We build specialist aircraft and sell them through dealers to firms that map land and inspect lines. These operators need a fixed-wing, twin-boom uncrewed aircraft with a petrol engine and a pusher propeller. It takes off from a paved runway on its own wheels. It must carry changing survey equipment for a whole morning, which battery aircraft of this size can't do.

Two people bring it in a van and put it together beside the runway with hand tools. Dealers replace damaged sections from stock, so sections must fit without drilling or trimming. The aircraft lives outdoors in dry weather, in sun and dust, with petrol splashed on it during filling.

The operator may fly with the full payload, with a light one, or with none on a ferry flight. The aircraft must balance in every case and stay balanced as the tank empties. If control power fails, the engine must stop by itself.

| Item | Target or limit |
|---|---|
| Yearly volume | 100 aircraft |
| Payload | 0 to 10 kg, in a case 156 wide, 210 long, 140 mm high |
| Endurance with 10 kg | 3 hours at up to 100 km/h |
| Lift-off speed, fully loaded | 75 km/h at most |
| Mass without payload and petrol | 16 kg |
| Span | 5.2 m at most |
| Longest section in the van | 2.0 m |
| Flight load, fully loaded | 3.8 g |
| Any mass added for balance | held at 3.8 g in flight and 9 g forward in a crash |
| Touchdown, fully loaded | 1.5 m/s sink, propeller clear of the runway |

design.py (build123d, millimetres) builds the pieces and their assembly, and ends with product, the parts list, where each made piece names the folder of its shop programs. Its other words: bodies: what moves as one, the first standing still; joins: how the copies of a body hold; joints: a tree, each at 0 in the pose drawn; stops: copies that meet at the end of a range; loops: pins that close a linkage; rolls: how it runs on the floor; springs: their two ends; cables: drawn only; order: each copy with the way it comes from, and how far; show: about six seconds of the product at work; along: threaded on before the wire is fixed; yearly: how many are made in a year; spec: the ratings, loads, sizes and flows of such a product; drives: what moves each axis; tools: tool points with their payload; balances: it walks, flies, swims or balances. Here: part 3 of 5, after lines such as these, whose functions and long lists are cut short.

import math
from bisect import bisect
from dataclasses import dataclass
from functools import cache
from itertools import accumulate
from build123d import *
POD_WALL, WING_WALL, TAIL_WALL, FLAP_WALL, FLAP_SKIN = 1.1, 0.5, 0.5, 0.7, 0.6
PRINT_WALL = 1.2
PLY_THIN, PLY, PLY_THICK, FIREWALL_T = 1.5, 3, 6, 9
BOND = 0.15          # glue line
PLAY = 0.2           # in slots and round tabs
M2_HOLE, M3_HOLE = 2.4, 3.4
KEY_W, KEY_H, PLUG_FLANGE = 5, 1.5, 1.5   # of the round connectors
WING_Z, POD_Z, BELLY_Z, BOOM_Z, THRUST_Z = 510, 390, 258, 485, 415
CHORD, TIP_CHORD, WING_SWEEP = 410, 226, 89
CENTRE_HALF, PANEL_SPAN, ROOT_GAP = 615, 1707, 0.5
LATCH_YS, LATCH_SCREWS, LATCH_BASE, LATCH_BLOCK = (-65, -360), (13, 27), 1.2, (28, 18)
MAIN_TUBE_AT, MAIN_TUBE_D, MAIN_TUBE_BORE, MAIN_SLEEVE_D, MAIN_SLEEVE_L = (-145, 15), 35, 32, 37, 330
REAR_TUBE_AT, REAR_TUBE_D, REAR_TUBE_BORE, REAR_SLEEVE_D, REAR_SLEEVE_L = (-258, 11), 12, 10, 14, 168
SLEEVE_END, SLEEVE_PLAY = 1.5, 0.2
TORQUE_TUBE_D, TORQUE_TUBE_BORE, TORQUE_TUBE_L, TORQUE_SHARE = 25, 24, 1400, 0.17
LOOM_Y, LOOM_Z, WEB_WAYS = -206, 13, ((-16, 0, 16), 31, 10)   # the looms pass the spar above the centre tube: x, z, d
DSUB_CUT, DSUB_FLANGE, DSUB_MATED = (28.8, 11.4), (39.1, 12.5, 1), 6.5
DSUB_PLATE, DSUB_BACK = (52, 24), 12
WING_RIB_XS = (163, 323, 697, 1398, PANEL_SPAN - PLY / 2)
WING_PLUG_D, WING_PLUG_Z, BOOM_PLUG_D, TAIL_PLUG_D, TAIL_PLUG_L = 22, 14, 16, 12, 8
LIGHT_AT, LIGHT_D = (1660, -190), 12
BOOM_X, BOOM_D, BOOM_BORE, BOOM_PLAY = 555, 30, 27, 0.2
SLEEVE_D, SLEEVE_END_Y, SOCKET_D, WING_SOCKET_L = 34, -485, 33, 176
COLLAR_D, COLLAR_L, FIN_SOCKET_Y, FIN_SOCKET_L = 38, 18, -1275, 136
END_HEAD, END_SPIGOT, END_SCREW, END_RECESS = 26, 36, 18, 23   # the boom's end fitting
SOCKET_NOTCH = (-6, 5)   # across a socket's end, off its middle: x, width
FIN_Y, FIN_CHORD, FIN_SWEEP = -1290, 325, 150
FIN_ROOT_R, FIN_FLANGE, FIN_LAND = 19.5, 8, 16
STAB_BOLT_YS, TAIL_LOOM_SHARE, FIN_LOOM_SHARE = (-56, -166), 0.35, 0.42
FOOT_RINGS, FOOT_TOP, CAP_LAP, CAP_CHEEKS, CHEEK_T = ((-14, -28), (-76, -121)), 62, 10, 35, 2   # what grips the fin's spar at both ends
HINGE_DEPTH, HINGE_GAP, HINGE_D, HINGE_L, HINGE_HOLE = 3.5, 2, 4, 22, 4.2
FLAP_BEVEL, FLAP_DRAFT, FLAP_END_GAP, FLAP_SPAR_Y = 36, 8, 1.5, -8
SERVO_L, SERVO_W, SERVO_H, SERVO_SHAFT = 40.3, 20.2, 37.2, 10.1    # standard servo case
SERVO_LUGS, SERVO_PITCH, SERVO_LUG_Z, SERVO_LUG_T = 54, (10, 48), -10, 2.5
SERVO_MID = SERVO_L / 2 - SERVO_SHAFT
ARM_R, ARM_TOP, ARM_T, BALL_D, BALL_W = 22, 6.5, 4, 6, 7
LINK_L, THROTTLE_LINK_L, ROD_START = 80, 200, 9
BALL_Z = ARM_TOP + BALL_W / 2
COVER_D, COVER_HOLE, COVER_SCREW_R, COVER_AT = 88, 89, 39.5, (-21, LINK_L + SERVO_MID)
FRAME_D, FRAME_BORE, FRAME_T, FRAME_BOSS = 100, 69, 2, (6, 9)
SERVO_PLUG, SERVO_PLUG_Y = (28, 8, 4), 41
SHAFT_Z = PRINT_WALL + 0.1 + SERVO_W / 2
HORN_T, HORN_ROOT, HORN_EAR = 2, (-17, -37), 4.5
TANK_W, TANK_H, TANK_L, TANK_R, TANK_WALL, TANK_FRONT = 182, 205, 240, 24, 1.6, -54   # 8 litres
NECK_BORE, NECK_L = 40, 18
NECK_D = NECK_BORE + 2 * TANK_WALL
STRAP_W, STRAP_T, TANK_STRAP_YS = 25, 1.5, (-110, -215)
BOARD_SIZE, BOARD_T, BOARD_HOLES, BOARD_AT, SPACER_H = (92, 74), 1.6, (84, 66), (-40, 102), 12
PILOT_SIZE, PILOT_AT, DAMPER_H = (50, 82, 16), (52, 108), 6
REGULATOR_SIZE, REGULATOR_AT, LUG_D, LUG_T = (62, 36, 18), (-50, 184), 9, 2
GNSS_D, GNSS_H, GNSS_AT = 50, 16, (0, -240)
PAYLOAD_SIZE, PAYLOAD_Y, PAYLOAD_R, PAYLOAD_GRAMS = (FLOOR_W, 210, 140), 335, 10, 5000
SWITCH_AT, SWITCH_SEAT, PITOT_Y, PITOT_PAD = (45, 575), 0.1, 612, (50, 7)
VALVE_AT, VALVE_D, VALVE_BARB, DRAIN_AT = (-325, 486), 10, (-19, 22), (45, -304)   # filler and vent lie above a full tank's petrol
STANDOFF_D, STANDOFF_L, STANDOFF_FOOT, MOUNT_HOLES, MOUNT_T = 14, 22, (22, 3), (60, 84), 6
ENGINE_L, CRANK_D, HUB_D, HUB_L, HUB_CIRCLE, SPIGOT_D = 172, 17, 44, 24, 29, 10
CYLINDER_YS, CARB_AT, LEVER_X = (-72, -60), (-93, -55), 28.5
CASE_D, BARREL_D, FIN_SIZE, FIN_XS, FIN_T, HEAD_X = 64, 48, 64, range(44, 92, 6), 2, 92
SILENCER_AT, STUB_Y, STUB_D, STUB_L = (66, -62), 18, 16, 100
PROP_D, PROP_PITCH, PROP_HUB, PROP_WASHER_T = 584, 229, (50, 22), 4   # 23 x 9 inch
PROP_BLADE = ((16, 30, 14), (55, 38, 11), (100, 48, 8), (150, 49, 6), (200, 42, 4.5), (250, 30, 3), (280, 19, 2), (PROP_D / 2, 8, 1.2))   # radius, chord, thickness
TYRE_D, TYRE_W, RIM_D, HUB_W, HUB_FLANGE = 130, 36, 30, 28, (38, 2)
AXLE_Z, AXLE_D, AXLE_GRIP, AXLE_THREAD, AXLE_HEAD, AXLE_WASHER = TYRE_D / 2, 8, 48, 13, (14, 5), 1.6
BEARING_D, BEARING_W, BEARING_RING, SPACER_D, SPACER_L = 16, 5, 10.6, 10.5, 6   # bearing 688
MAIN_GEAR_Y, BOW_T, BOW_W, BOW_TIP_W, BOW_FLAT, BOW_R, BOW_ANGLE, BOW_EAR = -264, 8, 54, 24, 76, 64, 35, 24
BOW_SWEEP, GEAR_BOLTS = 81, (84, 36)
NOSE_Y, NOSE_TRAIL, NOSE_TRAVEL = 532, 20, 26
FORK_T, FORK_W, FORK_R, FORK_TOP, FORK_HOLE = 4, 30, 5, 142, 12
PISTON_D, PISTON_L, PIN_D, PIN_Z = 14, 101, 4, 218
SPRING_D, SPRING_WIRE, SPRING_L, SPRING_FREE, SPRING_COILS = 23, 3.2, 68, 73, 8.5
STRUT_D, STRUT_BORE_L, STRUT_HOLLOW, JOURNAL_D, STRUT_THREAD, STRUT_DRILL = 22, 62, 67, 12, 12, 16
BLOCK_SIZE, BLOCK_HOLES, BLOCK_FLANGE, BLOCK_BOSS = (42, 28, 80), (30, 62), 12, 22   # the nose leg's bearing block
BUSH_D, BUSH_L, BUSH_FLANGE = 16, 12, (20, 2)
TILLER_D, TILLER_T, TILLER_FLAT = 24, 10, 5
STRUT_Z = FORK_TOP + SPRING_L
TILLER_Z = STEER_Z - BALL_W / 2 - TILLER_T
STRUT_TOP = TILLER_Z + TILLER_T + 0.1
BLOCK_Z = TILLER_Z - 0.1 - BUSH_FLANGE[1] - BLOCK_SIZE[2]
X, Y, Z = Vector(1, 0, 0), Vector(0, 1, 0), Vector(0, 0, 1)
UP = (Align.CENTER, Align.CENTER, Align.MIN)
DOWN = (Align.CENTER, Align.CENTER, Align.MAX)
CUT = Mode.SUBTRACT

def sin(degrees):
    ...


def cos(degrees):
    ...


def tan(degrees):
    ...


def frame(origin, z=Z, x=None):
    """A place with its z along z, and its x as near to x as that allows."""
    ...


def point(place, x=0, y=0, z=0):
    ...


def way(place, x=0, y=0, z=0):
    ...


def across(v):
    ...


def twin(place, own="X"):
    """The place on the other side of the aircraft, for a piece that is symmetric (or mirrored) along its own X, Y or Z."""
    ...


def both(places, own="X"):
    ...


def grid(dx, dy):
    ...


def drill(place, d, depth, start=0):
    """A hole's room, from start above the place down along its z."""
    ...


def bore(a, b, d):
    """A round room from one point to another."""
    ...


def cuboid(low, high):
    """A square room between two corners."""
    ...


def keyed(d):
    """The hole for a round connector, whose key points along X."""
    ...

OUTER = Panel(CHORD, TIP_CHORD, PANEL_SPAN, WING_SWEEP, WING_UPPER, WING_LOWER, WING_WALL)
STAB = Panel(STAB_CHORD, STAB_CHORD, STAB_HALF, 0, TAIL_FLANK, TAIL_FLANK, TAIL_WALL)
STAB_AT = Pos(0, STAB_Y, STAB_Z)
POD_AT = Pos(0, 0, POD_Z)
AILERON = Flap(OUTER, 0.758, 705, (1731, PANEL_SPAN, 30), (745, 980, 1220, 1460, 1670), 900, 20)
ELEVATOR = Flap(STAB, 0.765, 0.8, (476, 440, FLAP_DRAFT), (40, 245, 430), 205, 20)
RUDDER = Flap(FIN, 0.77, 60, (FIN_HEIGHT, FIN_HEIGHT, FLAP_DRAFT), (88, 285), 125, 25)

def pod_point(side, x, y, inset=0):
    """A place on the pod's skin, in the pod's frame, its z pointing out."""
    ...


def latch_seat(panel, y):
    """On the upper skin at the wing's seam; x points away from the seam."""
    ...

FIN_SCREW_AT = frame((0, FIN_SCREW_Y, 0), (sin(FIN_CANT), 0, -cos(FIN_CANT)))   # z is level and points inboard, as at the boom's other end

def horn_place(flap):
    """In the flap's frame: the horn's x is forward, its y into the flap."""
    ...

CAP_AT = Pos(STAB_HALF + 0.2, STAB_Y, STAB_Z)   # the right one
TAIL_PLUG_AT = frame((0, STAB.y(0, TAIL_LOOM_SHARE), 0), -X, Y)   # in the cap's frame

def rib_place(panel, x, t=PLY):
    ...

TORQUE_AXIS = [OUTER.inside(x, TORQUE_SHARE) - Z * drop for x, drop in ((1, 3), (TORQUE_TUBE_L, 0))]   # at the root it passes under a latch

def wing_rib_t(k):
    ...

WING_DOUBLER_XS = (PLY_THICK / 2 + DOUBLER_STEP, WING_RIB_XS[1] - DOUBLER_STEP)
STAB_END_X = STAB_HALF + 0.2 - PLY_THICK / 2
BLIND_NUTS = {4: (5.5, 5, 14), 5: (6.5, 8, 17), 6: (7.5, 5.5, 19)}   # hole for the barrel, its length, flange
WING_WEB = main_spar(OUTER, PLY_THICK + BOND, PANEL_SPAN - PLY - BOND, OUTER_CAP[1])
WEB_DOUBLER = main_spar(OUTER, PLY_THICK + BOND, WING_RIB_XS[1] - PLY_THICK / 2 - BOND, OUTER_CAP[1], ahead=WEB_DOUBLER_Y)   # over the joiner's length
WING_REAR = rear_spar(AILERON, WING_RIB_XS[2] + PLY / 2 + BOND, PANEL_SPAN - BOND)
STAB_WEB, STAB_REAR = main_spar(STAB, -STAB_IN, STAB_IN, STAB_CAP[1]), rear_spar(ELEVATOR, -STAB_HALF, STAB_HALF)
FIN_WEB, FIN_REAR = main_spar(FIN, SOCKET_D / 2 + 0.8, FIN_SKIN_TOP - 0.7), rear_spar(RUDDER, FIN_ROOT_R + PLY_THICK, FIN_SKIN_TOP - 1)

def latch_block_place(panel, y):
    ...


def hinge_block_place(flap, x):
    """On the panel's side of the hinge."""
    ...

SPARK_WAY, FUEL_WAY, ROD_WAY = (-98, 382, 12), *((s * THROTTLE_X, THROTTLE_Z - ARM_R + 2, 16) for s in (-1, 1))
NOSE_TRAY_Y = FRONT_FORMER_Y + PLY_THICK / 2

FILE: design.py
def tank_body(inset):
    with BuildPart() as p:
        with BuildSketch():
            RectangleRounded(TANK_W - 2 * inset, TANK_L - 2 * inset, TANK_R + 4 - inset)
        extrude(amount=TANK_H / 2 - inset, taper=1.5, both=True)
        fillet(p.edges().group_by(Axis.Z)[0] + p.edges().group_by(Axis.Z)[-1], TANK_R - inset)
        with BuildSketch(Plane.XZ.offset(TANK_L / 2 - 6)):
            Circle(NECK_D / 2 - inset)
        extrude(amount=NECK_L + 6 + 5 * bool(inset))
        with Locations(frame((0, 2 + 0.4 * inset - TANK_L / 2, 0), -Y)):
            Cone(NECK_D / 2 + 6 - inset, NECK_D / 2 - inset, 6, align=UP)
    return p.part


def make_tank():
    outside, inside = tank_body(0), tank_body(TANK_WALL)
    with BuildPart() as p:
        add(outside)
        add(inside, mode=CUT)
    return p.part


def make_power_board():
    """Fused servo rail, lamp switch and ignition cut-out."""
    with BuildPart() as p:
        with BuildSketch():
            RectangleRounded(*BOARD_SIZE, 3)
            with Locations(*grid(*BOARD_HOLES)):
                Circle(1.6, mode=CUT)
        extrude(amount=BOARD_T)
    return p.part


# ================================================================ servo mounts
def cover_screws():
    return [(COVER_SCREW_R * cos(a), COVER_SCREW_R * sin(a)) for a in range(45, 360, 90)]


SERVO_IN_MODULE = frame((-BALL_Z, LINK_L, SHAFT_Z), X, -Z)


def lug_seats(servo, z=SERVO_LUG_Z + SERVO_LUG_T):
    return [servo * Pos(x, SERVO_MID + y, z) for x, y in grid(*SERVO_PITCH)]


@cache
def make_servo_cover():
    """The servo lies on its side between two posts, and its arm passes the slot."""
    servo = Pos(-COVER_AT[0], -COVER_AT[1]) * SERVO_IN_MODULE
    face, arm = point(servo, z=SERVO_LUG_Z), point(servo, z=ARM_TOP - ARM_T / 2)
    with BuildPart() as p:
        Cylinder(COVER_D / 2, PRINT_WALL, align=UP)
        with BuildSketch():
            Circle(FRAME_BORE / 2 - 0.3)
            Circle(FRAME_BORE / 2 - 1.8, mode=CUT)
        extrude(amount=PRINT_WALL + 2)
        with Locations((point(servo, z=-SERVO_H / 2).X, 0, PRINT_WALL)):
            Box(SERVO_H + 1, SERVO_L + 1, 3, align=UP, mode=CUT)
        with Locations(*((face.X - 4.5, s * (SERVO_L / 2 + 4.2), 0) for s in (-1, 1))):
            Box(9, 8, SHAFT_Z + 7.7, align=UP)
        add([drill(seat, 1.8, 10) for seat in lug_seats(servo, SERVO_LUG_Z)], mode=CUT)
        with BuildSketch():
            with Locations((arm.X, arm.Y)):
                RectangleRounded(ARM_T + 2.4, 28, 1.5)
            with Locations(*cover_screws()):
                Circle(1.25)
        extrude(amount=PRINT_WALL + 2, mode=CUT)
    return p.part


def make_servo_frame():
    """Bonded inside the skin; its bosses take the cover's screws."""
    with BuildPart() as p:
        with BuildSketch():
            Circle(FRAME_D / 2)
            Circle(FRAME_BORE / 2, mode=CUT)
        extrude(amount=FRAME_T)
        with Locations(*cover_screws()):
            Cylinder(FRAME_BOSS[0] / 2, FRAME_BOSS[1], align=UP)
            Hole(0.9)
    return p.part


# ================================================================ turned and milled pieces
def turned(*profile):
    """A piece round Z, from its half section as (radius, z)."""
    with BuildPart() as p:
        with BuildSketch(Plane.XZ):
            Polygon(*dict.fromkeys(profile), align=None)
        revolve(axis=Axis.Z)
    return p.part


def tube_profile(outside, bore, length, edge=0.3):
    return [(bore / 2 + edge, 0), (outside / 2 - edge, 0), (outside / 2, edge), (outside / 2, length - edge), (outside / 2 - edge, length),
            (bore / 2 + edge, length), (bore / 2, length - edge), (bore / 2, edge)]


def cross_drilled(part, z, d, depth):
    """With a hole from the +X side."""
    with BuildPart() as p:
        add(part)
        add(drill(frame((0, 0, z), X), d, depth, 30), mode=CUT)
    return p.part


R_BOOM = (BOOM_D + BOOM_PLAY) / 2   # the bore for a bought tube
SLEEVE_L = -CHORD - SLEEVE_END_Y
WING_SOCKET = [(R_BOOM + 0.6, 0), (SLEEVE_D / 2 - 0.3, 0), (SLEEVE_D / 2, 0.3), (SLEEVE_D / 2, SLEEVE_L), (SOCKET_D / 2, SLEEVE_L + 0.5),
               (SOCKET_D / 2, WING_SOCKET_L - 0.5), (SOCKET_D / 2 - 0.5, WING_SOCKET_L), (R_BOOM, WING_SOCKET_L), (R_BOOM, 0.6)]
R_LAND = FIN_ROOT_R - TAIL_WALL - BOND
FIN_SOCKET = [(R_BOOM + 0.6, 0), (FIN_ROOT_R - 1, 0), (FIN_ROOT_R, 1), (FIN_ROOT_R, FIN_FLANGE), (R_LAND, FIN_FLANGE), (R_LAND, FIN_FLANGE + FIN_LAND - 6),
              (SOCKET_D / 2, FIN_FLANGE + FIN_LAND - 3), (SOCKET_D / 2, FIN_SOCKET_L - 0.5), (SOCKET_D / 2 - 0.5, FIN_SOCKET_L), (R_BOOM, FIN_SOCKET_L), (R_BOOM, 0.6)]
R_HEAD, R_SPIGOT, R_PLUG = BOOM_D / 2, BOOM_BORE / 2 - 0.1, BOOM_PLUG_D / 2
BOOM_END = [(R_PLUG + KEY_H + 0.1, 0), (R_HEAD - 1, 0), (R_HEAD, 1), (R_HEAD, END_HEAD), (R_SPIGOT, END_HEAD), (R_SPIGOT, END_HEAD + END_SPIGOT - 0.5),
            (R_SPIGOT - 0.5, END_HEAD + END_SPIGOT), (R_SPIGOT - 1.4, END_HEAD + END_SPIGOT), (R_SPIGOT - 1.4, END_RECESS), (R_PLUG, END_RECESS),
            (R_PLUG, PLUG_FLANGE), (R_PLUG + KEY_H + 0.1, PLUG_FLANGE)]
COLLAR = [(R_BOOM, 0), (COLLAR_D / 2 - 1, 0), (COLLAR_D / 2, 1), (COLLAR_D / 2, COLLAR_L - 5), (R_BOOM + 1.5, COLLAR_L), (R_BOOM, COLLAR_L)]
R_POST, R_FOOT = STANDOFF_D / 2, STANDOFF_FOOT[0] / 2   # the foot spreads the bolt's force on the plywood
STANDOFF = [(2.95, 0), (R_POST - 0.3, 0), (R_POST, 0.3), (R_POST, STANDOFF_L - STANDOFF_FOOT[1] - 2), (R_FOOT, STANDOFF_L - STANDOFF_FOOT[1]), (R_FOOT, STANDOFF_L - 0.3),
            (R_FOOT - 0.3, STANDOFF_L), (2.95, STANDOFF_L), (2.65, STANDOFF_L - 0.3), (2.65, 0.3)]
MAIN_SPACER_L = (AXLE_GRIP - HUB_W - BOW_T) / 2
AXLE_SPACER, MAIN_SPACER, BEARING_SPACER = (tube_profile(SPACER_D, 8.1, length, 0) for length in (SPACER_L, MAIN_SPACER_L, HUB_W - 2 * BEARING_W))
R_SEAT, R_RIM = BEARING_D / 2 - 0.005, RIM_D / 2   # the outer rings are pressed in
WHEEL_HUB = [(R_SEAT + 0.3, 0), (R_RIM - 1, 0), (R_RIM, 1), (R_RIM, HUB_W - HUB_FLANGE[1]), (HUB_FLANGE[0] / 2, HUB_W - HUB_FLANGE[1]), (HUB_FLANGE[0] / 2, HUB_W),
             (R_SEAT + 0.3, HUB_W), (R_SEAT, HUB_W - 0.3), (R_SEAT, HUB_W - BEARING_W), (6.5, HUB_W - BEARING_W), (6.5, BEARING_W), (R_SEAT, BEARING_W), (R_SEAT, 0.3)]
R_AXLE, R_SHANK, AXLE_L = AXLE_D / 2, AXLE_D / 2 - 0.005, AXLE_GRIP + AXLE_THREAD
AXLE_RELIEF = (6.2, AXLE_GRIP - 1, AXLE_GRIP + 1.2)   # under the washer
AXLE = [(0, -AXLE_HEAD[1]), (AXLE_HEAD[0] / 2 - 0.5, -AXLE_HEAD[1]), (AXLE_HEAD[0] / 2, 0.5 - AXLE_HEAD[1]), (AXLE_HEAD[0] / 2, 0), (R_SHANK, 0),
        (R_SHANK, AXLE_RELIEF[1]), (AXLE_RELIEF[0] / 2, AXLE_RELIEF[1]), (AXLE_RELIEF[0] / 2, AXLE_RELIEF[2]), (R_AXLE, AXLE_RELIEF[2]), (R_AXLE, AXLE_L - 0.8), (R_AXLE - 0.8, AXLE_L), (0, AXLE_L)]
AXLE_FLATS = 12
R_JOURNAL, R_BUSH = JOURNAL_D / 2, BUSH_D / 2 + 0.03
R_RUN = R_JOURNAL + 0.04   # the bore closes by as much as the bush is pressed
BUSH = [(R_RUN + 0.3, -BUSH_FLANGE[1]), (BUSH_FLANGE[0] / 2, -BUSH_FLANGE[1]), (BUSH_FLANGE[0] / 2, 0), (R_BUSH, 0), (R_BUSH, BUSH_L - 0.5), (R_BUSH - 0.5, BUSH_L),
        (R_RUN, BUSH_L), (R_RUN, 0.3 - BUSH_FLANGE[1])]
SHOULDER_Z, STRUT_L, R_PILOT = BLOCK_Z - BUSH_FLANGE[1] - STRUT_Z, STRUT_TOP - STRUT_Z, PISTON_D / 2 - 0.25
STRUT = [(PISTON_D / 2 + 0.3, 0), (STRUT_D / 2 - 0.3, 0), (STRUT_D / 2, 0.3), (STRUT_D / 2, SHOULDER_Z), (R_JOURNAL - 0.03, SHOULDER_Z), (R_JOURNAL - 0.03, STRUT_L - 0.5),
         (R_JOURNAL - 0.53, STRUT_L), (2.5, STRUT_L), (2.5, STRUT_L - STRUT_THREAD), (2.1, STRUT_L - STRUT_THREAD), (2.1, STRUT_L - STRUT_DRILL + 0.8), (0, STRUT_L - STRUT_DRILL),
         (0, STRUT_HOLLOW), (R_PILOT, STRUT_HOLLOW - R_PILOT * tan(20)), (R_PILOT, STRUT_BORE_L), (PISTON_D / 2, STRUT_BORE_L), (PISTON_D / 2, 0.3)]
R_PISTON = PISTON_D / 2 - 0.03
PISTON = [(0, -FORK_T), (FORK_HOLE / 2 - 0.1, -FORK_T), (FORK_HOLE / 2 - 0.1, 0), (R_PISTON, 0), (R_PISTON, PISTON_L - 0.5), (R_PISTON - 0.5, PISTON_L), (0, PISTON_L)]


def boom_socket(profile, length):
    """With the hole for its cross screw, and the notch for its plate."""
    blank = cross_drilled(turned(*profile), length - PLY_THICK - END_SCREW, 4.5, 0)
    with BuildPart() as p:
        add(blank)
        with Locations((SOCKET_NOTCH[0], 0, length)):
            Box(SOCKET_NOTCH[1], 2 * SOCKET_D, PLY_THICK, align=DOWN, mode=CUT)
    return p.part


def make_wing_socket():
    """Its painted end is the sleeve behind the trailing edge."""
    return boom_socket(WING_SOCKET, WING_SOCKET_L)


def make_fin_socket():
    return boom_socket(FIN_SOCKET, FIN_SOCKET_L)


def make_boom_end():
    """Takes the cross screw, and opposite to it the connector's key. Both ends of a tube are bonded in with their screws on one flat bed, so all booms are alike"""
    blank, hole = cross_drilled(turned(*BOOM_END), END_SCREW, 4, 0), keyed(BOOM_PLUG_D).rotate(Axis.Z, 180)
    with BuildPart() as p:
        add(blank)
        extrude(hole, amount=END_RECESS, dir=Z, mode=CUT)
    return p.part


def make_boom_collar():
    return turned(*COLLAR)


def make_standoff():
    return turned(*STANDOFF)


def make_propeller_washer():
    with BuildPart() as p:
        with BuildSketch():
            Circle(HUB_D / 2)
            Circle(SPIGOT_D / 2 + 0.2, mode=CUT)
            with PolarLocations(HUB_CIRCLE / 2, 4, 45):
                Circle(2.75, mode=CUT)
        extrude(amount=PROP_WASHER_T / 2, both=True)
    return p.part


def make_wheel_hub():
    return turned(*WHEEL_HUB)


def make_axle():
    blank = turned(*AXLE)
    with BuildPart() as p:
        add(blank)
        with Locations(*((s * (AXLE_FLATS / 2 + 2), 0, -1.5) for s in (-1, 1))):
            Box(4, 20, 10, align=DOWN, mode=CUT)
    return p.part


def make_axle_spacer():
    return turned(*AXLE_SPACER)


def make_main_spacer():
    return turned(*MAIN_SPACER)


def make_bearing_spacer():
    return turned(*BEARING_SPACER)


BOW_OUT = BOW_R + BOW_T
BOW_LEG = (BELLY_Z - AXLE_Z - BOW_OUT - BOW_EAR) / sin(BOW_ANGLE)
BOW_X = BOW_FLAT + BOW_OUT + BOW_LEG * cos(BOW_ANGLE)


def make_gear_bow():
    """The spring for the main wheels."""
    drop = BELLY_Z - AXLE_Z
    knee = (BOW_FLAT + BOW_OUT * sin(BOW_ANGLE), -BOW_OUT * (1 - cos(BOW_ANGLE)))
    ankle = (knee[0] + BOW_LEG * cos(BOW_ANGLE), knee[1] - BOW_LEG * sin(BOW_ANGLE))
    leg = Plane((knee[0], 0, knee[1]), x_dir=(cos(BOW_ANGLE), 0, -sin(BOW_ANGLE)), z_dir=(sin(BOW_ANGLE), 0, cos(BOW_ANGLE)))
    with BuildPart() as p:
        with BuildSketch(Plane.XZ):
            with BuildLine():
                for t in (0, BOW_T):
                    shift = Vector(-t * sin(BOW_ANGLE), -t * cos(BOW_ANGLE))
                    Line((0, -t), (BOW_FLAT, -t))
                    RadiusArc((BOW_FLAT, -t), Vector(knee) + shift, BOW_OUT - t)
                    Line(Vector(knee) + shift, Vector(ankle) + shift)
                    RadiusArc(Vector(ankle) + shift, (BOW_X - t, BOW_EAR - drop), BOW_OUT - t)
                    Line((BOW_X - t, BOW_EAR - drop), (BOW_X - t, -drop))
                Line((0, 0), (0, -BOW_T))
                Line((BOW_X, -drop), (BOW_X - BOW_T, -drop))
            make_face()
        extrude(amount=BOW_W + BOW_SWEEP, both=True)
        with BuildSketch(leg):
            stations = ((-BOW_LEG, 0, BOW_W), (0, 0, BOW_W), (BOW_LEG, -BOW_SWEEP, BOW_TIP_W), (2 * BOW_LEG, -BOW_SWEEP, BOW_TIP_W))
            Polygon(*((u, y - w / 2) for u, y, w in stations), *((u, y + w / 2) for u, y, w in stations[::-1]), align=None)
        extrude(amount=100, both=True, mode=Mode.INTERSECT)
        with Locations(frame((BOW_X, -BOW_SWEEP, -drop), X)):
            Cylinder(BOW_TIP_W / 2, BOW_T, align=DOWN)
            Hole(4.1)
        mirror(about=Plane.YZ)
        with Locations(*grid(*GEAR_BOLTS)):
            Hole(2.75)
    return p.part


FORK_IN, FORK_EYE = AXLE_GRIP / 2 - FORK_T, 12


def make_fork_leg():
    """The right half of the fork; the halves are TIG welded to each other, and from below to the piston."""
    drop, bend = FORK_TOP - AXLE_Z, FORK_R + FORK_T
    with BuildPart() as p:
        with BuildSketch(Plane.XZ):
            with Locations((0, -100)):
                RectangleRounded(AXLE_GRIP, 200, bend)
                RectangleRounded(2 * FORK_IN, 200 - 2 * FORK_T, FORK_R, mode=CUT)
        extrude(amount=60, both=True)
        with BuildSketch(Plane.YZ):
            with BuildLine():
                Polyline((FORK_EYE - NOSE_TRAIL, -drop), (FORK_W / 2, -bend - 12), (FORK_W / 2, 1), (-FORK_W / 2, 1), (-FORK_W / 2, -bend - 12), (-FORK_EYE - NOSE_TRAIL, -drop), close=True)
            make_face()
            with Locations((-NOSE_TRAIL, -drop)):
                Circle(FORK_EYE)
                Circle(4.1, mode=CUT)
        extrude(amount=30, both=True, mode=Mode.INTERSECT)
        Cylinder(FORK_HOLE / 2, 2 * FORK_T + 1, mode=CUT)
        split(bisect_by=Plane.YZ.offset(0.05))
    return p.part


def make_nose_piston():
    return cross_drilled(turned(*PISTON), PIN_Z - FORK_TOP, PIN_D, 30)


SLOT_W = PIN_D + 0.1


def make_nose_strut():
    """The piston's pin runs in its slots; the tiller's screw bears on its flat; it hangs on the screw and washer in its top."""
    blank = turned(*STRUT)
    with BuildPart() as p:
        add(blank)
        with BuildSketch(Plane.YZ):
            with Locations((0, PIN_Z - STRUT_Z + NOSE_TRAVEL / 2)):
                SlotOverall(NOSE_TRAVEL + SLOT_W, SLOT_W, rotation=90)
        extrude(amount=STRUT_D, both=True, mode=CUT)
        with Locations((TILLER_FLAT + 2, 0, TILLER_Z - STRUT_Z + 1.5)):
            Box(4, JOURNAL_D, 20, align=UP, mode=CUT)
    return p.part


def make_nose_spring():
    return turned(*tube_profile(SPRING_D, SPRING_D - 2 * SPRING_WIRE, SPRING_L, 0))


def make_nose_bush():
    return turned(*BUSH)


BLOCK_BACK = NOSE_TRAY_Y - NOSE_Y


def make_nose_block():
    """Spans the front former from the nose tray to the bay floor, which take the leg's moment."""
    width, depth, height = BLOCK_SIZE
    with BuildPart() as p:
        with BuildSketch():
            with Locations((0, BLOCK_BACK)):
                Rectangle(width, BLOCK_FLANGE, align=(Align.CENTER, Align.MIN))
                Rectangle(BLOCK_BOSS, depth, align=(Align.CENTER, Align.MIN))
        extrude(amount=height)
        Hole(BUSH_D / 2)
        with Locations(*(frame((x, BLOCK_BACK, height / 2 + z), -Y) for x, z in grid(*BLOCK_HOLES))):
            Hole(2, BLOCK_FLANGE)
    return p.part


def make_tiller():
    lean = math.degrees(math.asin((TILLER_D / 2 - 6) / ARM_R))
    flank = [(TILLER_D / 2 * cos(lean), TILLER_D / 2 * sin(lean)), (6 * cos(lean), ARM_R + 6 * sin(lean))]
    with BuildPart() as p:
        with BuildSketch():
            Circle(TILLER_D / 2)
            Polygon(*flank, *((-x, y) for x, y in flank[::-1]), align=None)
            with Locations((0, ARM_R)):
                Circle(6)
                Circle(1.5, mode=CUT)
            Circle(R_JOURNAL, mode=CUT)
        extrude(amount=TILLER_T)
        add(drill(frame((0, 0, TILLER_T / 2), X), 4, 0, 20), mode=CUT)
    return p.part


# ================================================================ bought pieces
def socket_screw(d, length, head, key):
    """head: its half section above the bearing face."""
    blank = turned((0, -length), (0.4 * d, -length), (d / 2, 0.1 * d - length), (d / 2, 0), *head, (0, head[-1][1]))
    with BuildPart() as p:
        add(blank)
        with BuildSketch(Plane.XY.offset(head[-1][1])):
            RegularPolygon(key / 2, 6, major_radius=False)
        extrude(amount=-0.55 * head[-1][1], mode=CUT)
    return p.part


def make_cap_screw(d, length):
    """ISO 4762"""
    r, key = {2: (1.9, 1.5), 3: (2.75, 2.5), 4: (3.5, 3), 5: (4.25, 4)}[d]
    return socket_screw(d, length, [(r, 0), (r, 0.9 * d), (r - 0.08 * d, d)], key)


def make_button_screw(d, length):
    """ISO 7380"""
    r, key = {3: (2.85, 2), 4: (3.8, 2.5), 5: (4.75, 3), 6: (5.25, 4)}[d]
    return socket_screw(d, length, [(r, 0), (r, 0.08 * d), (0.9 * r, 0.22 * d), (0.7 * r, 0.42 * d), (0.45 * r, 0.55 * d)], key)


def make_hex_screw(d, length):
    """ISO 4017, threaded up to its head."""
    flats, high = {6: (10, 4)}[d]
    shank = turned((0, -length), (0.4 * d, -length), (d / 2, 0.1 * d - length), (d / 2, 0), (0, 0))
    with BuildPart() as p:
        with BuildSketch():
            RegularPolygon(flats / 2, 6, major_radius=False)
        extrude(amount=high)
        add(shank)
    return p.part


def make_tapping_screw(d, length):
    r, high = {2.2: (2.1, 1.8), 2.9: (2.75, 2.4)}[d]
    blank = turned((0, -length), (0.1 * d, -length), (d / 2, 0.8 * d - length), (d / 2, 0), (r, 0), (r, 0.58 * high), (0.66 * r, high), (0, high))
    with BuildPart() as p:
        add(blank)
        with Locations((0, 0, high)):
            Box(r, 0.25 * r, high, mode=CUT)
            Box(0.25 * r, r, high, mode=CUT)
    return p.part


def make_set_screw():
    """ISO 4026 M4 x 6"""
    return turned((0, -6), (1.5, -6), (2, -5.5), (2, 0), (1, 0), (1, -2), (0, -2))


def make_nut(d, flats, high, locking=0):
    """ISO 4032, or ISO 10511 if it is so high over its locking ring."""
    with BuildPart() as p:
        with BuildSketch():
            RegularPolygon(flats / 2, 6, major_radius=False)
        extrude(amount=high)
        if locking:
            Cylinder(0.45 * flats, locking, align=UP)
        Hole(d / 2)
    return p.part


def make_ring(outside, bore, length):
    return turned(*tube_profile(outside, bore, length, 0))


def make_rod(d, length):
    """From z = 0 up."""
    return turned((0, 0), (0.4 * d, 0), (d / 2, 0.1 * d), (d / 2, length - 0.1 * d), (0.4 * d, length), (0, length))


def make_threaded_rod(link):
    length = link - 2 * ROD_START
    return turned((0, -length), (1.5, -length), (1.5, 0), (0, 0))


def make_blind_nut(d):
    hole, length, flange = BLIND_NUTS[d]
    barrel = hole - PLAY
    return turned((d / 2, -1.2), (flange / 2, -1.2), (flange / 2, 0), (barrel / 2, 0), (barrel / 2, length), (d / 2, length))


def make_nut_plate(d):
    return turned((d / 2, -5), (d / 2 + 1.5, -5), (d / 2 + 1.5, -1), (d / 2 + 4.5, -1), (d / 2 + 4.5, 0), (d / 2, 0))


def make_servo():
    with BuildPart() as p:
        with BuildSketch():
            with Locations((0, SERVO_MID)):
                RectangleRounded(SERVO_W, SERVO_L, 1.5)
        extrude(amount=-SERVO_H)
        with BuildSketch(Plane.XY.offset(SERVO_LUG_Z)):
            with Locations((0, SERVO_MID)):
                RectangleRounded(SERVO_W - 2, SERVO_LUGS, 1.5)
                with Locations(*grid(*SERVO_PITCH)):
                    Circle(1.25, mode=CUT)
        extrude(amount=SERVO_LUG_T)
        Cylinder(6.5, 1.5, align=UP)
        with Locations((0, 0, 1.5)):
            Hole(3, 9)
    return p.part


def make_servo_arm():
    """The output spline with its aluminium arm, which points along X."""
    with BuildPart() as p:
        with BuildSketch(Plane.XY.offset(ARM_TOP)):
            Circle(6)
            Polygon((0, -5), (ARM_R, -3.5), (ARM_R, 3.5), (0, 5), align=None)
            with Locations((ARM_R, 0)):
                Circle(3.5)
                Circle(1.5, mode=CUT)
        extrude(amount=-ARM_T)
        with Locations((0, 0, -7)):
            Cylinder(2.95, 7 + ARM_TOP, align=UP)
        with Locations((0, 0, ARM_TOP)):
            Cylinder(2.75, 1.6, align=UP)
    return p.part


def make_servo_plug():
    """Plug and socket, shut, along X."""
    with BuildPart() as p:
        Box(*SERVO_PLUG, align=UP)
        Box(8, SERVO_PLUG[1] + 1.6, SERVO_PLUG[2] + 0.8, align=UP)
    return p.part


def make_link_ball():
    with BuildPart() as p:
        Sphere(BALL_D / 2)
        Cylinder(2.2, BALL_W)
        Hole(1.55)
    return p.part


LINK_SHANK = 20


def make_link_socket():
    """Its shank points along X."""
    with BuildPart() as p:
        Cylinder(4.75, 3.8)
        with Locations(frame((4, 0, 0), X)):
            Cone(1.9, 2.75, 3, align=UP)
        with Locations(frame((LINK_SHANK, 0, 0), X)):
            Cylinder(2.75, LINK_SHANK - 7, align=DOWN)
            Hole(1.5, LINK_SHANK - ROD_START + 1)
        Sphere(BALL_D / 2 + 0.03, mode=CUT)
    return p.part


def make_hinge_half(fixed):
    """A hinge point round X. The fixed half has the fork and the pin, and its post points along +Y; the other's along -Y."""
    s = 1 if fixed else -1
    with BuildPart() as p:
        with Locations(frame((0, s * 2.4, 0), Y * s)):
            Cylinder(HINGE_D / 2, HINGE_L - 6.4, align=UP)
        with Locations(frame((0, s * (HINGE_L - 4), 0), Y * s)):
            Cone(HINGE_D / 2, 0.6, 4, align=UP)
        for x, thick in ((-1.5, 0.9), (0.6, 0.9)) if fixed else ((-0.55, 1.1),):
            with BuildSketch(Plane.YZ.offset(x)):
                Circle(1.8)
                with Locations((s * 1.5, 0)):
                    Rectangle(3, 2.2)
            extrude(amount=thick)
        Cylinder(0.7 if fixed else 0.75, 2.6, rotation=(0, 90, 0), mode=Mode.ADD if fixed else CUT)
    return p.part


def make_wing_latch():
    """An over-centre latch, shut; x points away from the seam, and its hook reaches across."""
    with BuildPart() as p:
        with BuildSketch(Plane.XY.offset(3.8)):
            with Locations((16, 0)):
                Ellipse(25, 9.5)
        extrude(amount=2.4)
        with BuildSketch():
            with Locations((20, 0)):
                SlotOverall(32, 13)
        extrude(amount=4)
        with Locations((-6.9, 0, 1.8)):
            Box(2, 5, 2.5, align=UP)
        with BuildSketch(Plane.XY.offset(LATCH_BASE)):
            with Locations((sum(LATCH_SCREWS) / 2, 0)):
                SlotOverall(22, 7.5)
        extrude(amount=8, mode=CUT)
        with Locations(*((x, 0) for x in LATCH_SCREWS)):
            Hole(1.6)
    return p.part


def make_latch_keeper():
    with BuildPart() as p:
        with BuildSketch():
            with Locations((10, 0)):
                RectangleRounded(16, 10, 3)
        extrude(amount=LATCH_BASE)
        with Locations((4.4, 0, 0)):
            Box(2.6, 7, 3.3, align=UP)
        with Locations((LATCH_SCREWS[0], 0)):
            Hole(1.6)
    return p.part


def make_connector(d, plug, flange, length):
    """A round connector with its key along X; it mates at z = 0, and its body lies below. flange: how far down that begins."""
    r, nose, rim = d / 2 - 0.05, d / 2 - 2.5, d / 2 + KEY_H - 0.25
    face = [(nose, 0), (nose, 6.5), (nose - 0.5, 7), (0, 7)] if plug else [(nose + 0.2, 0), (nose + 0.2, -7.5), (0, -7.5)]
    blank = turned((0, -length), (r, -length), (r, -flange - PLUG_FLANGE), (rim, -flange - PLUG_FLANGE), (rim, -flange), (r, -flange), (r, 0), *face)
    with BuildPart() as p:
        add(blank)
        add(cuboid((r - 0.6, PLAY / 2 - KEY_W / 2, -length), (rim - 0.05, KEY_W / 2 - PLAY / 2, 0)))
    return p.part


def make_dsub(plug):
    """IEC 60807-3, shell size A; the front of its flange is z = 0. The plug's shell goes over the receptacle's."""
    lean = 0 if plug else 180
    with BuildPart() as p:
        Box(*DSUB_FLANGE, align=DOWN)
        Box(27.5, 10.7, DSUB_BACK, align=DOWN)
        with BuildSketch():
            Trapezoid(*((26.6, 9.2) if plug else (24.7, 7.9)), 80, rotation=lean)
            if plug:
                Trapezoid(25.3, 8.4, 80, mode=CUT)
        extrude(amount=6 if plug else 6.17)
    return p.part


def make_sleeve(outside, tube, length):
    """A thin glass-fibre tube with one closed end."""
    inside = (tube + SLEEVE_PLAY) / 2
    return turned((inside, 0), (outside / 2, 0), (outside / 2, length), (0, length), (0, length - SLEEVE_END), (inside, length - SLEEVE_END))


def make_strip(length, size):
    with BuildPart() as p:
        Box(length, *size, align=(Align.MIN, Align.CENTER, Align.MAX))
    return p.part


def make_box(size, radius=3):
    """An electric unit in its case, standing on z = 0."""
    with BuildPart() as p:
        with BuildSketch():
            RectangleRounded(size[0], size[1], radius)
        extrude(amount=size[2])
        chamfer(p.edges().group_by(Axis.Z)[-1], 1)
    return p.part


def make_lugged_box(size):
    case = make_box(size)
    with BuildPart() as p:
        with BuildSketch():
            SlotCenterToCenter(size[0] + LUG_D, LUG_D)
            with GridLocations(size[0] + LUG_D, 0, 2, 1):
                Circle(M3_HOLE / 2, mode=CUT)
        extrude(amount=LUG_T)
        add(case)
    return p.part


def make_gnss():
    return turned((0, 0), (GNSS_D / 2, 0), (GNSS_D / 2, GNSS_H - 5), (GNSS_D / 2 - 6, GNSS_H), (0, GNSS_H))


def make_damper():
    return turned((0, 0), (6, 0), (6, 1), (4.5, DAMPER_H / 2), (6, DAMPER_H - 1), (6, DAMPER_H), (0, DAMPER_H))


def make_toggle_switch():
    with BuildPart() as p:
        with Locations((0, 0, -3)):
            Box(13, 8, 10, align=DOWN)
            Cylinder(3, 8, align=UP)
            Cylinder(4, 2.95 - POD_WALL - SWITCH_SEAT, align=UP)
        with Locations(*((x, 0, -13) for x in (-4, 0, 4))):
            Box(2, 0.8, 5.1, align=DOWN)
        with Locations((0, 0, 5)):
            Cone(1.3, 1.6, 9.7, align=UP)
    return p.part


def make_light():
    """Its flange is bonded inside the skin, and its lens looks out."""
    return turned((0, -8), (5, -8), (5, -1.5), (9, -1.5), (9, 0), (LIGHT_D / 2, 0), (LIGHT_D / 2, 3), (4.5, 5.5), (2, 7), (0, 7))


PITOT_AT = POD_AT * pod_point(-1, 0, PITOT_Y, -0.1)


def make_pitot():
    """Its mast and flange stand square on the belly, and its probe points ahead."""
    probe = frame((0, 0, 44), way(PITOT_AT.inverse(), y=1))
    with BuildPart() as p:
        Cylinder(8, 1.5, align=UP)
        with Locations((0, 0, -10)):
            Cylinder(4, 59, align=UP)
        with Locations(probe):
            Cylinder(3, 104, align=UP)
        with Locations(probe * Pos(0, 0, 104)):
            Cone(3, 1.2, 6, align=UP)
            Cylinder(0.6, 30, mode=CUT)
    return p.part


VALVE_NECK, VALVE_SHOULDER = 5, POD_WALL + 0.4


def make_fuel_valve():
    """A bulkhead valve, from the skin's outer face; its barb points along X."""
    depth, tip = VALVE_BARB
    body = turned((0, depth - 5), (6, depth - 5), (6, -VALVE_SHOULDER - 3), (8, -VALVE_SHOULDER - 3), (8, -VALVE_SHOULDER), (VALVE_D / 2, -VALVE_SHOULDER), (VALVE_D / 2, VALVE_NECK), (0, VALVE_NECK))
    barb = turned((0, 0), (2, 0), (2, tip - 5), (2.5, tip - 5), (1.7, tip), (0, tip)).moved(frame((0, 0, depth), X))
    with BuildPart() as p:
        add([body, barb])
        add([bore((0, 0, depth - 2), (0, 0, VALVE_NECK), 5), bore((0, 0, depth), (tip, 0, depth), 2.4)], mode=CUT)
    return p.part


def make_tank_stopper():
    """Expands in the neck; with three tubes."""
    with BuildPart() as p:
        Cylinder(NECK_BORE / 2, 14, align=DOWN)
        Cylinder(NECK_D / 2, 3, align=UP)
        with PolarLocations(11, 3, 90):
            Cylinder(2, 28)
            Hole(1.3)
    return p.part


def make_clunk():
    return turned((0, 0), (8, 0), (9, 1), (9, 14), (2, 17), (2, 24), (1.2, 24), (1.2, 10), (0, 10))


def make_grommet(hole, bore):
    """In the firewall, from its rear face."""
    r, lip = hole / 2, hole / 2 + 1.2
    return turned((bore / 2, -2), (lip, -2), (lip, 0), (r, 0), (r, FIREWALL_T), (lip, FIREWALL_T), (r, FIREWALL_T + 2), (bore / 2, FIREWALL_T + 2))


def make_rod_seal():
    """A blind grommet; the throttle rod swings in the slit of its skin."""
    hole = ROD_WAY[2]
    blank = make_grommet(hole, hole - 3)
    with BuildPart() as p:
        add(blank)
        with BuildSketch(Plane.XY.offset(-2)):
            Circle(hole / 2)
            SlotOverall(8.4, 3.2, rotation=90, mode=CUT)
        extrude(amount=1)
    return p.part


def make_fuel_filter():
    with BuildPart() as p:
        with Locations(frame((0, 0, 8), Y)):
            Cylinder(7, 26)
            Cylinder(2, 42)
            Hole(1.2)
        Box(12, 14, 3, align=UP)
    return p.part


def make_strap(width, height, radius):
    """A band round a load that stands on y = 0, and round the board under it."""
    with BuildPart() as p:
        with BuildSketch() as s:
            with Locations((0, (height - PLY) / 2)):
                Rectangle(width + 0.1, height + PLY + 0.1)
            fillet(s.vertices().group_by(Axis.Y)[-1], radius)
            inside = s.sketch.face()
            offset(amount=STRAP_T)
            add(inside, mode=CUT)
        extrude(amount=STRAP_W / 2, both=True)
    return p.part


def make_payload():
    with BuildPart() as p:
        Box(*PAYLOAD_SIZE, align=UP)
        fillet(p.edges().group_by(Axis.Z)[-1] + p.edges().filter_by(Axis.Z), PAYLOAD_R)
    return p.part


def make_tyre():
    bead, crown = HUB_W / 2 - HUB_FLANGE[1], TYRE_D / 2 - TYRE_W / 2
    with BuildPart() as p:
        with BuildSketch(Plane.XZ):
            with BuildLine():
                Polyline((crown, TYRE_W / 2), (crown - 16, TYRE_W / 2), (R_RIM + 5, bead), (R_RIM + 0.05, bead), (R_RIM + 0.05, -bead), (R_RIM + 5, -bead), (crown - 16, -TYRE_W / 2), (crown, -TYRE_W / 2))
                ThreePointArc((crown, -TYRE_W / 2), (TYRE_D / 2, 0), (crown, TYRE_W / 2))
            make_face()
        revolve(axis=Axis.Z)
    return p.part

# ---------------------------------------------------------------- the engine, from the middle of its mounting face
def make_engine():
    with BuildPart() as p:
        with BuildSketch(Plane.XZ):
            Circle(CASE_D / 2 + 2)
            for turn in (-1, 1):
                SlotCenterToCenter(math.hypot(*MOUNT_HOLES), 16, rotation=turn * math.degrees(math.atan2(*MOUNT_HOLES[::-1])))
            with Locations(*grid(*MOUNT_HOLES)):
                Circle(2.65, mode=CUT)
        extrude(amount=MOUNT_T)
        with BuildSketch():
            Polygon((0, -MOUNT_T), (CASE_D / 2, -MOUNT_T), (CASE_D / 2, -108), (20, -128), (20, HUB_L + 1 - ENGINE_L), (0, HUB_L + 1 - ENGINE_L), align=None)
        revolve(axis=Axis.Y)
        for s, y in zip((1, -1), CYLINDER_YS):
            with Locations(frame((0, y, 0), X * s)):
                Cylinder(BARREL_D / 2, HEAD_X, align=UP)
            with BuildSketch(*(Plane(frame((s * x, y, 0), X * s)) for x in FIN_XS)):
                RectangleRounded(FIN_SIZE, FIN_SIZE, 14)
            extrude(amount=FIN_T)
            with Locations((s * SILENCER_AT[0], y, -FIN_SIZE / 2 - 2)):     # exhaust port
                Box(24, 30, 14, align=UP)
        with Locations((0, CARB_AT[0], CARB_AT[1] - 17)):                   # carburettor
            Box(40, 34, 46, align=UP)
            Cylinder(12, 14, align=DOWN)
            Cylinder(9, 28, mode=CUT)
        with Locations(frame((20, *CARB_AT), X)):
            Hole(2.55, 36)
        with Locations(frame((0, HUB_L + 1 - ENGINE_L, 0), -Y)):
            Hole(CRANK_D / 2 + 0.03, 118)
    return p.part


HUB_THREAD = 18


def make_crankshaft():
    """With the propeller's hub, whose face is z = 0."""
    blank = turned((0, -140), (CRANK_D / 2, -140), (CRANK_D / 2, -HUB_L), (HUB_D / 2, -HUB_L), (HUB_D / 2, 0), (SPIGOT_D / 2, 0), (SPIGOT_D / 2, 28), (0, 28))
    with BuildPart() as p:
        add(blank)
        with PolarLocations(HUB_CIRCLE / 2, 4, 45):
            Hole(2.5, HUB_THREAD)
    return p.part


def make_throttle_lever():
    """The carburettor's spindle; the lever's outer face is z = 0, and it points along X."""
    with BuildPart() as p:
        with BuildSketch():
            with Locations((ARM_R / 2, 0)):
                SlotCenterToCenter(ARM_R, 9)
            with Locations((ARM_R, 0)):
                Circle(1.5, mode=CUT)
        extrude(amount=-ARM_T)
        Cylinder(2.5, LEVER_X + 15, align=DOWN)
    return p.part


def make_silencer():
    """From its flange on the exhaust port."""
    drop = SILENCER_AT[1] + FIN_SIZE / 2 + 2
    with BuildPart() as p:
        with Locations(frame((0, 16, drop), Y)):
            Cylinder(20, 60)
        fillet(p.edges().filter_by(GeomType.CIRCLE), 5)
        Box(22, 24, 14, align=DOWN)
        with Locations((0, STUB_Y, drop)):
            Cylinder(STUB_D / 2, STUB_L, align=DOWN)
            Cylinder(STUB_D / 2 - 1, STUB_L, align=DOWN, mode=CUT)
    return p.part


def make_plug_cap():
    """On the sparking plug; its lead leaves along Y."""
    with BuildPart() as p:
        Cylinder(9, 17, align=UP)
        with Locations(frame((0, 0, 9), Y)):
            Cylinder(5, 26, align=UP)
    return p.part


def make_propeller():
    """A pusher: it turns about +Z, and drives the air toward +Z. The blades lie along X."""
    sections = []
    for r, chord, thick in PROP_BLADE:
        pitch = min(math.degrees(math.atan(PROP_PITCH / (2 * math.pi * r))), 30) * min(r / PROP_BLADE[1][0], 1)
        place = Pos(r, 0, PROP_HUB[1] / 2) * Rot(-pitch, 0, 0)
        faces = [Edge.make_spline([point(place, 0, chord / 2 * cos(t), s * thick / 2 * sin(t) * (1 + 0.2 * cos(t))) for t in range(0, 181, 30)]) for s in (1, -1)]
        sections.append(Wire(faces))
    blade = Solid.make_loft(sections)
    with BuildPart() as p:
        Cylinder(PROP_HUB[0] / 2, PROP_HUB[1], align=UP)
        add(blade)
        add(blade.rotate(Axis.Z, 180))
        Hole(SPIGOT_D / 2 + 0.05)
        with PolarLocations(HUB_CIRCLE / 2, 4, 45):
            Hole(2.6)
    return p.part


# ================================================================ where each copy stands
AT = {}


def stand(name, *places):
    """Adds copies of a piece, and gives their names."""
    first = len(AT.setdefault(name, []))
    AT[name] += places
    return [f"{name}-{k + 1}" for k in range(first, len(AT[name]))]


def place_of(copy):
    name, number = copy.rsplit("-", 1)
    return AT[name][int(number) - 1]


JOINS, BODIES, JOINTS, LOOPS, DRIVES = [], {"frame": []}, [], [], []


def join(first, second, how="glue"):
    JOINS.extend([a, b, how] for a in first for b in second)


def put(copies, toward=None, travel=60):
    """A step of the order: the copies come from that side."""
    return [{"put": copies, **({"from": [round(v, 5) for v in Vector(toward).normalized()], "travel": travel} if toward is not None else {})}]


def each(copies, travel, x=0, y=0, z=0):
    """A step for each copy, from a side of its own."""
    return [step for copy in copies for step in put([copy], way(place_of(copy), x, y, z), travel)]


def group(name, *steps):
    return [{"group": name, "steps": [step for run in steps for step in run]}]


def hinge(name, on, place, axis, span=None, **more):
    JOINTS.append({"name": name, "type": "hinge", "on": on, "moves": name, "at": list(place.position), "axis": list(axis), **({"range": [-span, span]} if span else {}), **more})


@dataclass(frozen=True)
class Hand:
    """One side of the aircraft: a panel's place, and whether its pieces are mirrored."""
    name: str
    base: Location
    other: bool

    def __call__(self, place=Location(), own="X"):
        return twin(self.base * place, own) if self.other else self.base * place

    def way(self, x=0, y=0, z=0, place=Location()):
        direction = way(self.base * place, x, y, z)
        return across(direction) if self.other else direction

    def point(self, x, y, z):
        return self(Pos(x, y, z)).position


SERVO_STALL, SERVO_RATED, SERVO_SPEED = 2, 0.7, 400
SERVOS = {}   # for the leads: where each servo's case stands in the pod, or its cover on wing and tail


def linkage(name, near, far, case, arm, lever_r, rod, far_screw):
    """A pushrod from the servo's arm to the lever of the joint of this name. near, far: the balls, z toward their screws' heads.
    Gives the rod, the steps that fit each of its ends, and those for the screws."""
    along, axis = (far.position - near.position).normalized(), way(near, z=1)
    balls = stand("Link ball", near, far)
    sockets = stand("Link socket", frame(near.position, axis, along), frame(far.position, axis, -along))
    bar = stand(rod, frame(near.position + along * ROD_START, -along))
    nuts = stand("Jam nut", frame(near.position + along * LINK_SHANK, along, axis), frame(far.position - along * LINK_SHANK, -along, axis))
    screws = stand("Link screw, thread lock", near * Pos(0, 0, BALL_W / 2)) + stand(far_screw, far * Pos(0, 0, BALL_W / 2))
    BODIES[f"{name} servo"], BODIES[f"{name} rod"] = [*arm, balls[0], screws[0]], sockets + bar + nuts
    BODIES[name] += [balls[1], screws[1]]
    hinge(f"{name} servo", "frame", place_of(arm[0]), axis)
    hinge(f"{name} rod", f"{name} servo", near, axis)
    LOOPS.append({"between": [f"{name} rod", name], "at": list(far.position), "axis": list(axis)})
    ratio = lever_r / ARM_R
    DRIVES.append({"joint": name, "by": case + arm, "rated": round(SERVO_RATED * ratio, 2), "peak": round(SERVO_STALL * ratio, 2), "speed": round(SERVO_SPEED / ratio)})
    return bar, [each([nuts[k]], 15, z=-1) + put([sockets[k], balls[k]], along * s, 20) for k, s in enumerate((-1, 1))], each(screws, 20, z=1)


def control_surface(flap, kind, hand, skins, rear):
    """A flap with its hinges, servo and linkage. Gives the steps that fit the servo's frame and the hinge blocks to the open panel, and those for the rest."""
    name, own, module = f"{hand.name} {kind.lower()}", flap.at(), flap.module()
    tub = stand(f"{hand.name.title()} {kind.lower()} shell", hand(own))
    skin = stand(f"{kind} skin", hand(own * Pos(0, 0, HINGE_DEPTH - FLAP_SKIN / 2), "Z"))
    spar = stand(f"{kind} spar", hand(own * frame((0, FLAP_SPAR_Y, 0), -Y, X), "Z"))
    horn = stand(f"{kind} horn", hand(own * horn_place(flap), "Z"))
    forks = stand("Hinge fork", *(hand(flap.level(x)) for x in flap.hinges))
    tongues = stand("Hinge tongue", *(hand(flap.at(x)) for x in flap.hinges))
    fixed = stand("Hinge block", *(hand(hinge_block_place(flap, x)) for x in flap.hinges))
    moving = stand("Hinge block", *(hand(flap.at(x) * Pos(0, FLAP_SPAR_Y - PLY / 2 - 0.05) * Rot(0, 0, 180)) for x in flap.hinges))
    middle = module * Pos(*COVER_AT)
    ring = stand("Servo frame", hand(middle * Pos(0, 0, PRINT_WALL)))
    plug = stand("Servo plug", hand(middle * Pos(0, SERVO_PLUG_Y, PRINT_WALL + FRAME_T)))
    cover = stand("Mirrored servo cover" if hand.other else "Servo cover", hand(middle))
    servo = module * SERVO_IN_MODULE
    case, arm = stand("Servo", hand(servo)), stand("Servo arm", hand(servo, "Y"))
    lugs = stand("Servo screw", *map(hand, lug_seats(servo)))
    screws = stand("Servo screw", *(hand(middle * frame(at, -Z)) for at in cover_screws()))
    eye = module * frame((0, 0, SHAFT_Z - ARM_R), X)
    nut = stand("Lock nut", hand(eye * frame((0, 0, -BALL_W / 2 - HORN_T), -Z)))
    BODIES[name] = tub + skin + spar + horn + moving + tongues + nut
    join(tub, skin + spar + horn)
    join(skin, spar + horn + moving)
    join(spar, moving)
    join(rear, fixed)
    for block, post in zip(fixed + moving, forks + tongues):
        join([block], [post])
    join(skins + plug, ring)
    hinge(name, "frame", hand(flap.at(flap.link)), hand.way(1, place=own) * (-1 if hand.other else 1), flap.throw)
    bar, ends, bolts = linkage(name, hand(eye * Pos(LINK_L, 0, 0)), hand(eye), case, arm, (eye.position - flap.axis_point(flap.link)).length, "Pushrod", "Horn screw")
    up, out = hand.way(z=1, place=own), hand.way(z=-1, place=module)
    steps = group(name, put(tub), put(spar, up, 25), put(moving, up, 25), put(horn, out, 25), *(put([*pair], hand.way(y=1, place=own), 30) for pair in zip(forks, tongues)), put(skin, up, 10))
    steps += put([f"@{name}"], hand.way(y=-1, place=flap.level(flap.start)), 30)
    steps += group(f"{name} servo", put(cover), put(case + arm, -out, 40), put(lugs, hand.way(1, place=module), 12))
    steps += put([f"@{name} servo"], out, 30) + put(screws, out, 12) + group(f"{name} rod", put(bar), *ends) + put([f"@{name} rod"], out, 20) + bolts + each(nut, 10, z=1)
    SERVOS[name] = Hand(hand.name, hand.base * middle, hand.other)
    return put(ring, -out, 60) + put(plug, -out, 10), put(fixed, hand.way(z=1), 40), steps


def poured(copies):
    return [{"put": [copy], "in_place": "poured"} for copy in copies]


def outer_panel(hand):
    side = hand.name.title()
    lower, upper = stand(f"{side} wing lower skin", hand()), stand(f"{side} wing upper skin", hand())
    caps = stand("Wing spar cap", *(hand(WING_WEB.cap_place(s), "Y") for s in (-1, 1)))
    web, rear = stand("Wing spar web", hand(WING_WEB.place, "Z")), stand("Wing rear spar", hand(WING_REAR.place, "Z"))
    root = stand("Root rib", hand(rib_place(OUTER, PLY_THICK / 2, PLY_THICK), "Z"))
    ribs = [stand(f"Wing rib {'ABCDE'[k]}", hand(rib_place(OUTER, x, wing_rib_t(k)), "Z"))[0] for k, x in enumerate(WING_RIB_XS)]
    doublers = [stand(f"{kind} doubler", hand(rib_place(OUTER, x, PLY_THICK), "Z"))[0] for kind, x in zip(("Root", "Outer"), WING_DOUBLER_XS)]
    strip = stand("Web doubler", hand(WEB_DOUBLER.place, "Z"))
    main, small = stand("Main sleeve", hand(frame((ROOT_GAP, *MAIN_TUBE_AT), X))), stand("Rear sleeve", hand(frame((ROOT_GAP, *REAR_TUBE_AT), X)))
    tube = stand("Torque tube", hand(frame(TORQUE_AXIS[0], TORQUE_AXIS[1] - TORQUE_AXIS[0])))
    board = stand("Plug plate", hand(frame((PLY_THICK + PLY_THIN / 2, LOOM_Y, LOOM_Z), X, Y)))
    plug = stand("Panel plug", hand(frame((DSUB_FLANGE[2] + DSUB_MATED, LOOM_Y, LOOM_Z), -X, Y)))
    light = stand("Navigation light", hand(OUTER.on(-1, *LIGHT_AT, WING_WALL + 0.1)))
    blocks = stand("Latch block", *(hand(latch_block_place(OUTER, y), "Y") for y in LATCH_YS))
    foam, tip = stand(f"{side} wing foam", hand()), stand(f"{side} wing tip", hand(Pos(PANEL_SPAN + BOND, 0, 0)))
    keepers = stand("Latch keeper", *(hand(latch_seat(OUTER, y), "Y") for y in LATCH_YS))
    screws = stand("Latch screw", *(hand(latch_seat(OUTER, y) * Pos(LATCH_SCREWS[0], 0, LATCH_BASE)) for y in LATCH_YS))
    ring, hinges, flap = control_surface(AILERON, "Aileron", hand, lower, rear)
    join(lower + upper, rear + root + ribs + foam)
    join(lower, upper + caps[:1] + light)
    join(upper, caps[1:] + blocks)
    join(web, caps + root + ribs[:-1] + strip + doublers + foam)
    join(root, doublers[:1] + strip + board)
    join(ribs[1:2], doublers[1:] + strip)
    join(ribs[2:3] + foam, rear)
    join(main, root + ribs[:2] + doublers)
    join(small, root + ribs[:1])
    join(tube, root + ribs[:-1] + foam)
    join(plug, board)
    join(tip, ribs[-1:] + lower + upper)
    out = hand.way(1)
    return group(f"{hand.name} panel", put(lower), ring, put(light, Z, 60), put(caps[:1], Z, 60), put(web, Z, 70), put(strip + rear, Z, 70), put(ribs + root, Z, 70), put(doublers, Z, 70), hinges,
                 put(main + small, -out, MAIN_SLEEVE_L + 5), each(tube, TORQUE_TUBE_L + 5, z=-1), put(board, Z, 50), put(plug, out, 20), put(caps[1:], Z, 20),
                 group(f"{hand.name} upper skin", put(upper), put(blocks, -Z, 60)), put([f"@{hand.name} upper skin"], Z, 70), poured(foam), put(tip, out, 20), flap,
                 each(keepers, 10, z=1), each(screws, 14, z=1))


def boom(hand):
    """hand stands at the front of the boom, z along it toward the tail and x inboard."""
    tail = frame((0, 0, BOOM_L + 2 * END_HEAD), -Z, X)
    tube = stand("Boom tube", hand(Pos(0, 0, END_HEAD), "Y"))
    ends = stand("Boom end", hand(own="Y"), hand(tail, "Y"))
    plugs = stand("Boom plug", *(place_of(end) * Rot(0, 180, 0) for end in ends))
    collar = stand("Boom collar", hand(tail * Pos(0, 0, FIN_SOCKET_L - PLY_THICK)))
    join(tube, ends + collar)
    for end, plug in zip(ends, plugs):
        join([end], [plug])
    return group(f"{hand.name} boom", put(tube), put(collar, -Y, 130), each(ends, 45, z=-1), each(plugs, 20, z=1)) + put([f"@{hand.name} boom"], -Y, WING_SOCKET_L + 10)


def socket(kind, mouth, length):
    """A boom's socket, and the steps that fit the connector in its bottom. mouth: z into the socket, x to its cross screw."""
    tube = stand(kind, mouth)
    disc = stand("Socket plate", mouth * Pos(0, 0, length - PLY_THICK / 2))
    plug = stand("Boom receptacle", mouth * frame((0, 0, length - PLY_THICK), -Z, -X))
    join(disc, tube + plug)
    return tube, each(disc, 12, z=1) + each(plug, 20, z=-1)


def fin(hand):
    side = hand.name.title()
    inner, outer = stand(f"{side} fin inner skin", hand()), stand(f"{side} fin outer skin", hand())
    web, rear = stand("Fin spar", hand(FIN_WEB.place, "Z")), stand("Fin rear spar", hand(FIN_REAR.place, "Z"))
    foot, foam = stand("Fin foot", hand(own="Z")), stand(f"{side} fin foam", hand())
    tube, steps = socket("Fin socket", hand(frame((0, FIN_SOCKET_Y - FIN_Y, 0), -Y, way(FIN_SCREW_AT, z=1)), "Y"), FIN_SOCKET_L)
    top = Hand(hand.name, CAP_AT, not hand.other)
    cap, plug = stand(f"{side} fin cap", top()), stand("Tail plug", top(TAIL_PLUG_AT, "Y"))
    ring, hinges, flap = control_surface(RUDDER, "Rudder", hand, inner, rear)
    join(inner + outer, web + rear + tube + foot + cap + foam)
    join(inner, outer)
    join(web, foot + cap + foam)
    join(foot, tube)
    join(cap, plug)
    out = hand.way(z=1)
    return group(f"{hand.name} fin", put(inner), ring, group(f"{hand.name} fin socket", put(tube), put(foot, -Y, FIN_SOCKET_L), steps), put([f"@{hand.name} fin socket"], out, 45),
                 put(web + rear, out, 40), hinges, put(outer, out, 45), put(cap, hand.way(1, place=FIN_WEB.place), CAP_CHEEKS + 10), poured(foam), each(plug, 15, z=1), flap)


def stabiliser():
    lower, upper, foam = (stand(f"Stabiliser {name}", STAB_AT) for name in ("lower skin", "upper skin", "foam"))
    web, rear = stand("Stabiliser spar", STAB_AT * STAB_WEB.place), stand("Stabiliser rear spar", STAB_AT * STAB_REAR.place)
    caps = stand("Stabiliser spar cap", *(STAB_AT * STAB_WEB.cap_place(s) for s in (-1, 1)))
    ends = stand("Stabiliser end rib", *both(STAB_AT * rib_place(STAB, STAB_END_X), "Z"))
    nuts = stand("Tail nut", *both([STAB_AT * frame((STAB_END_X - PLY_THICK / 2, y, 0), X) for y in STAB_BOLT_YS]))
    sockets = stand("Tail receptacle", *both(CAP_AT * TAIL_PLUG_AT * Rot(180, 0, 0), "Y"))
    rings, hinges, flaps = (a + b for a, b in zip(*(control_surface(ELEVATOR, "Elevator", Hand(name, STAB_AT, name == "left"), lower, rear) for name in ("right", "left"))))
    join(lower + upper, rear + ends + foam)
    join(lower, upper + caps[:1])
    join(upper, caps[1:])
    join(web, caps + ends + foam)
    join(rear, ends + foam)
    for k, end in enumerate(ends):
        join([end], nuts[k::2] + [sockets[k]])
    return group("stabiliser", put(lower), rings, put(caps[:1], Z, 40), put(web + rear, Z, 40), put(ends, Z, 40), hinges, each(nuts + sockets, 15, z=-1), put(caps[1:], Z, 10),
                 put(upper, Z, 45), poured(foam), flaps)
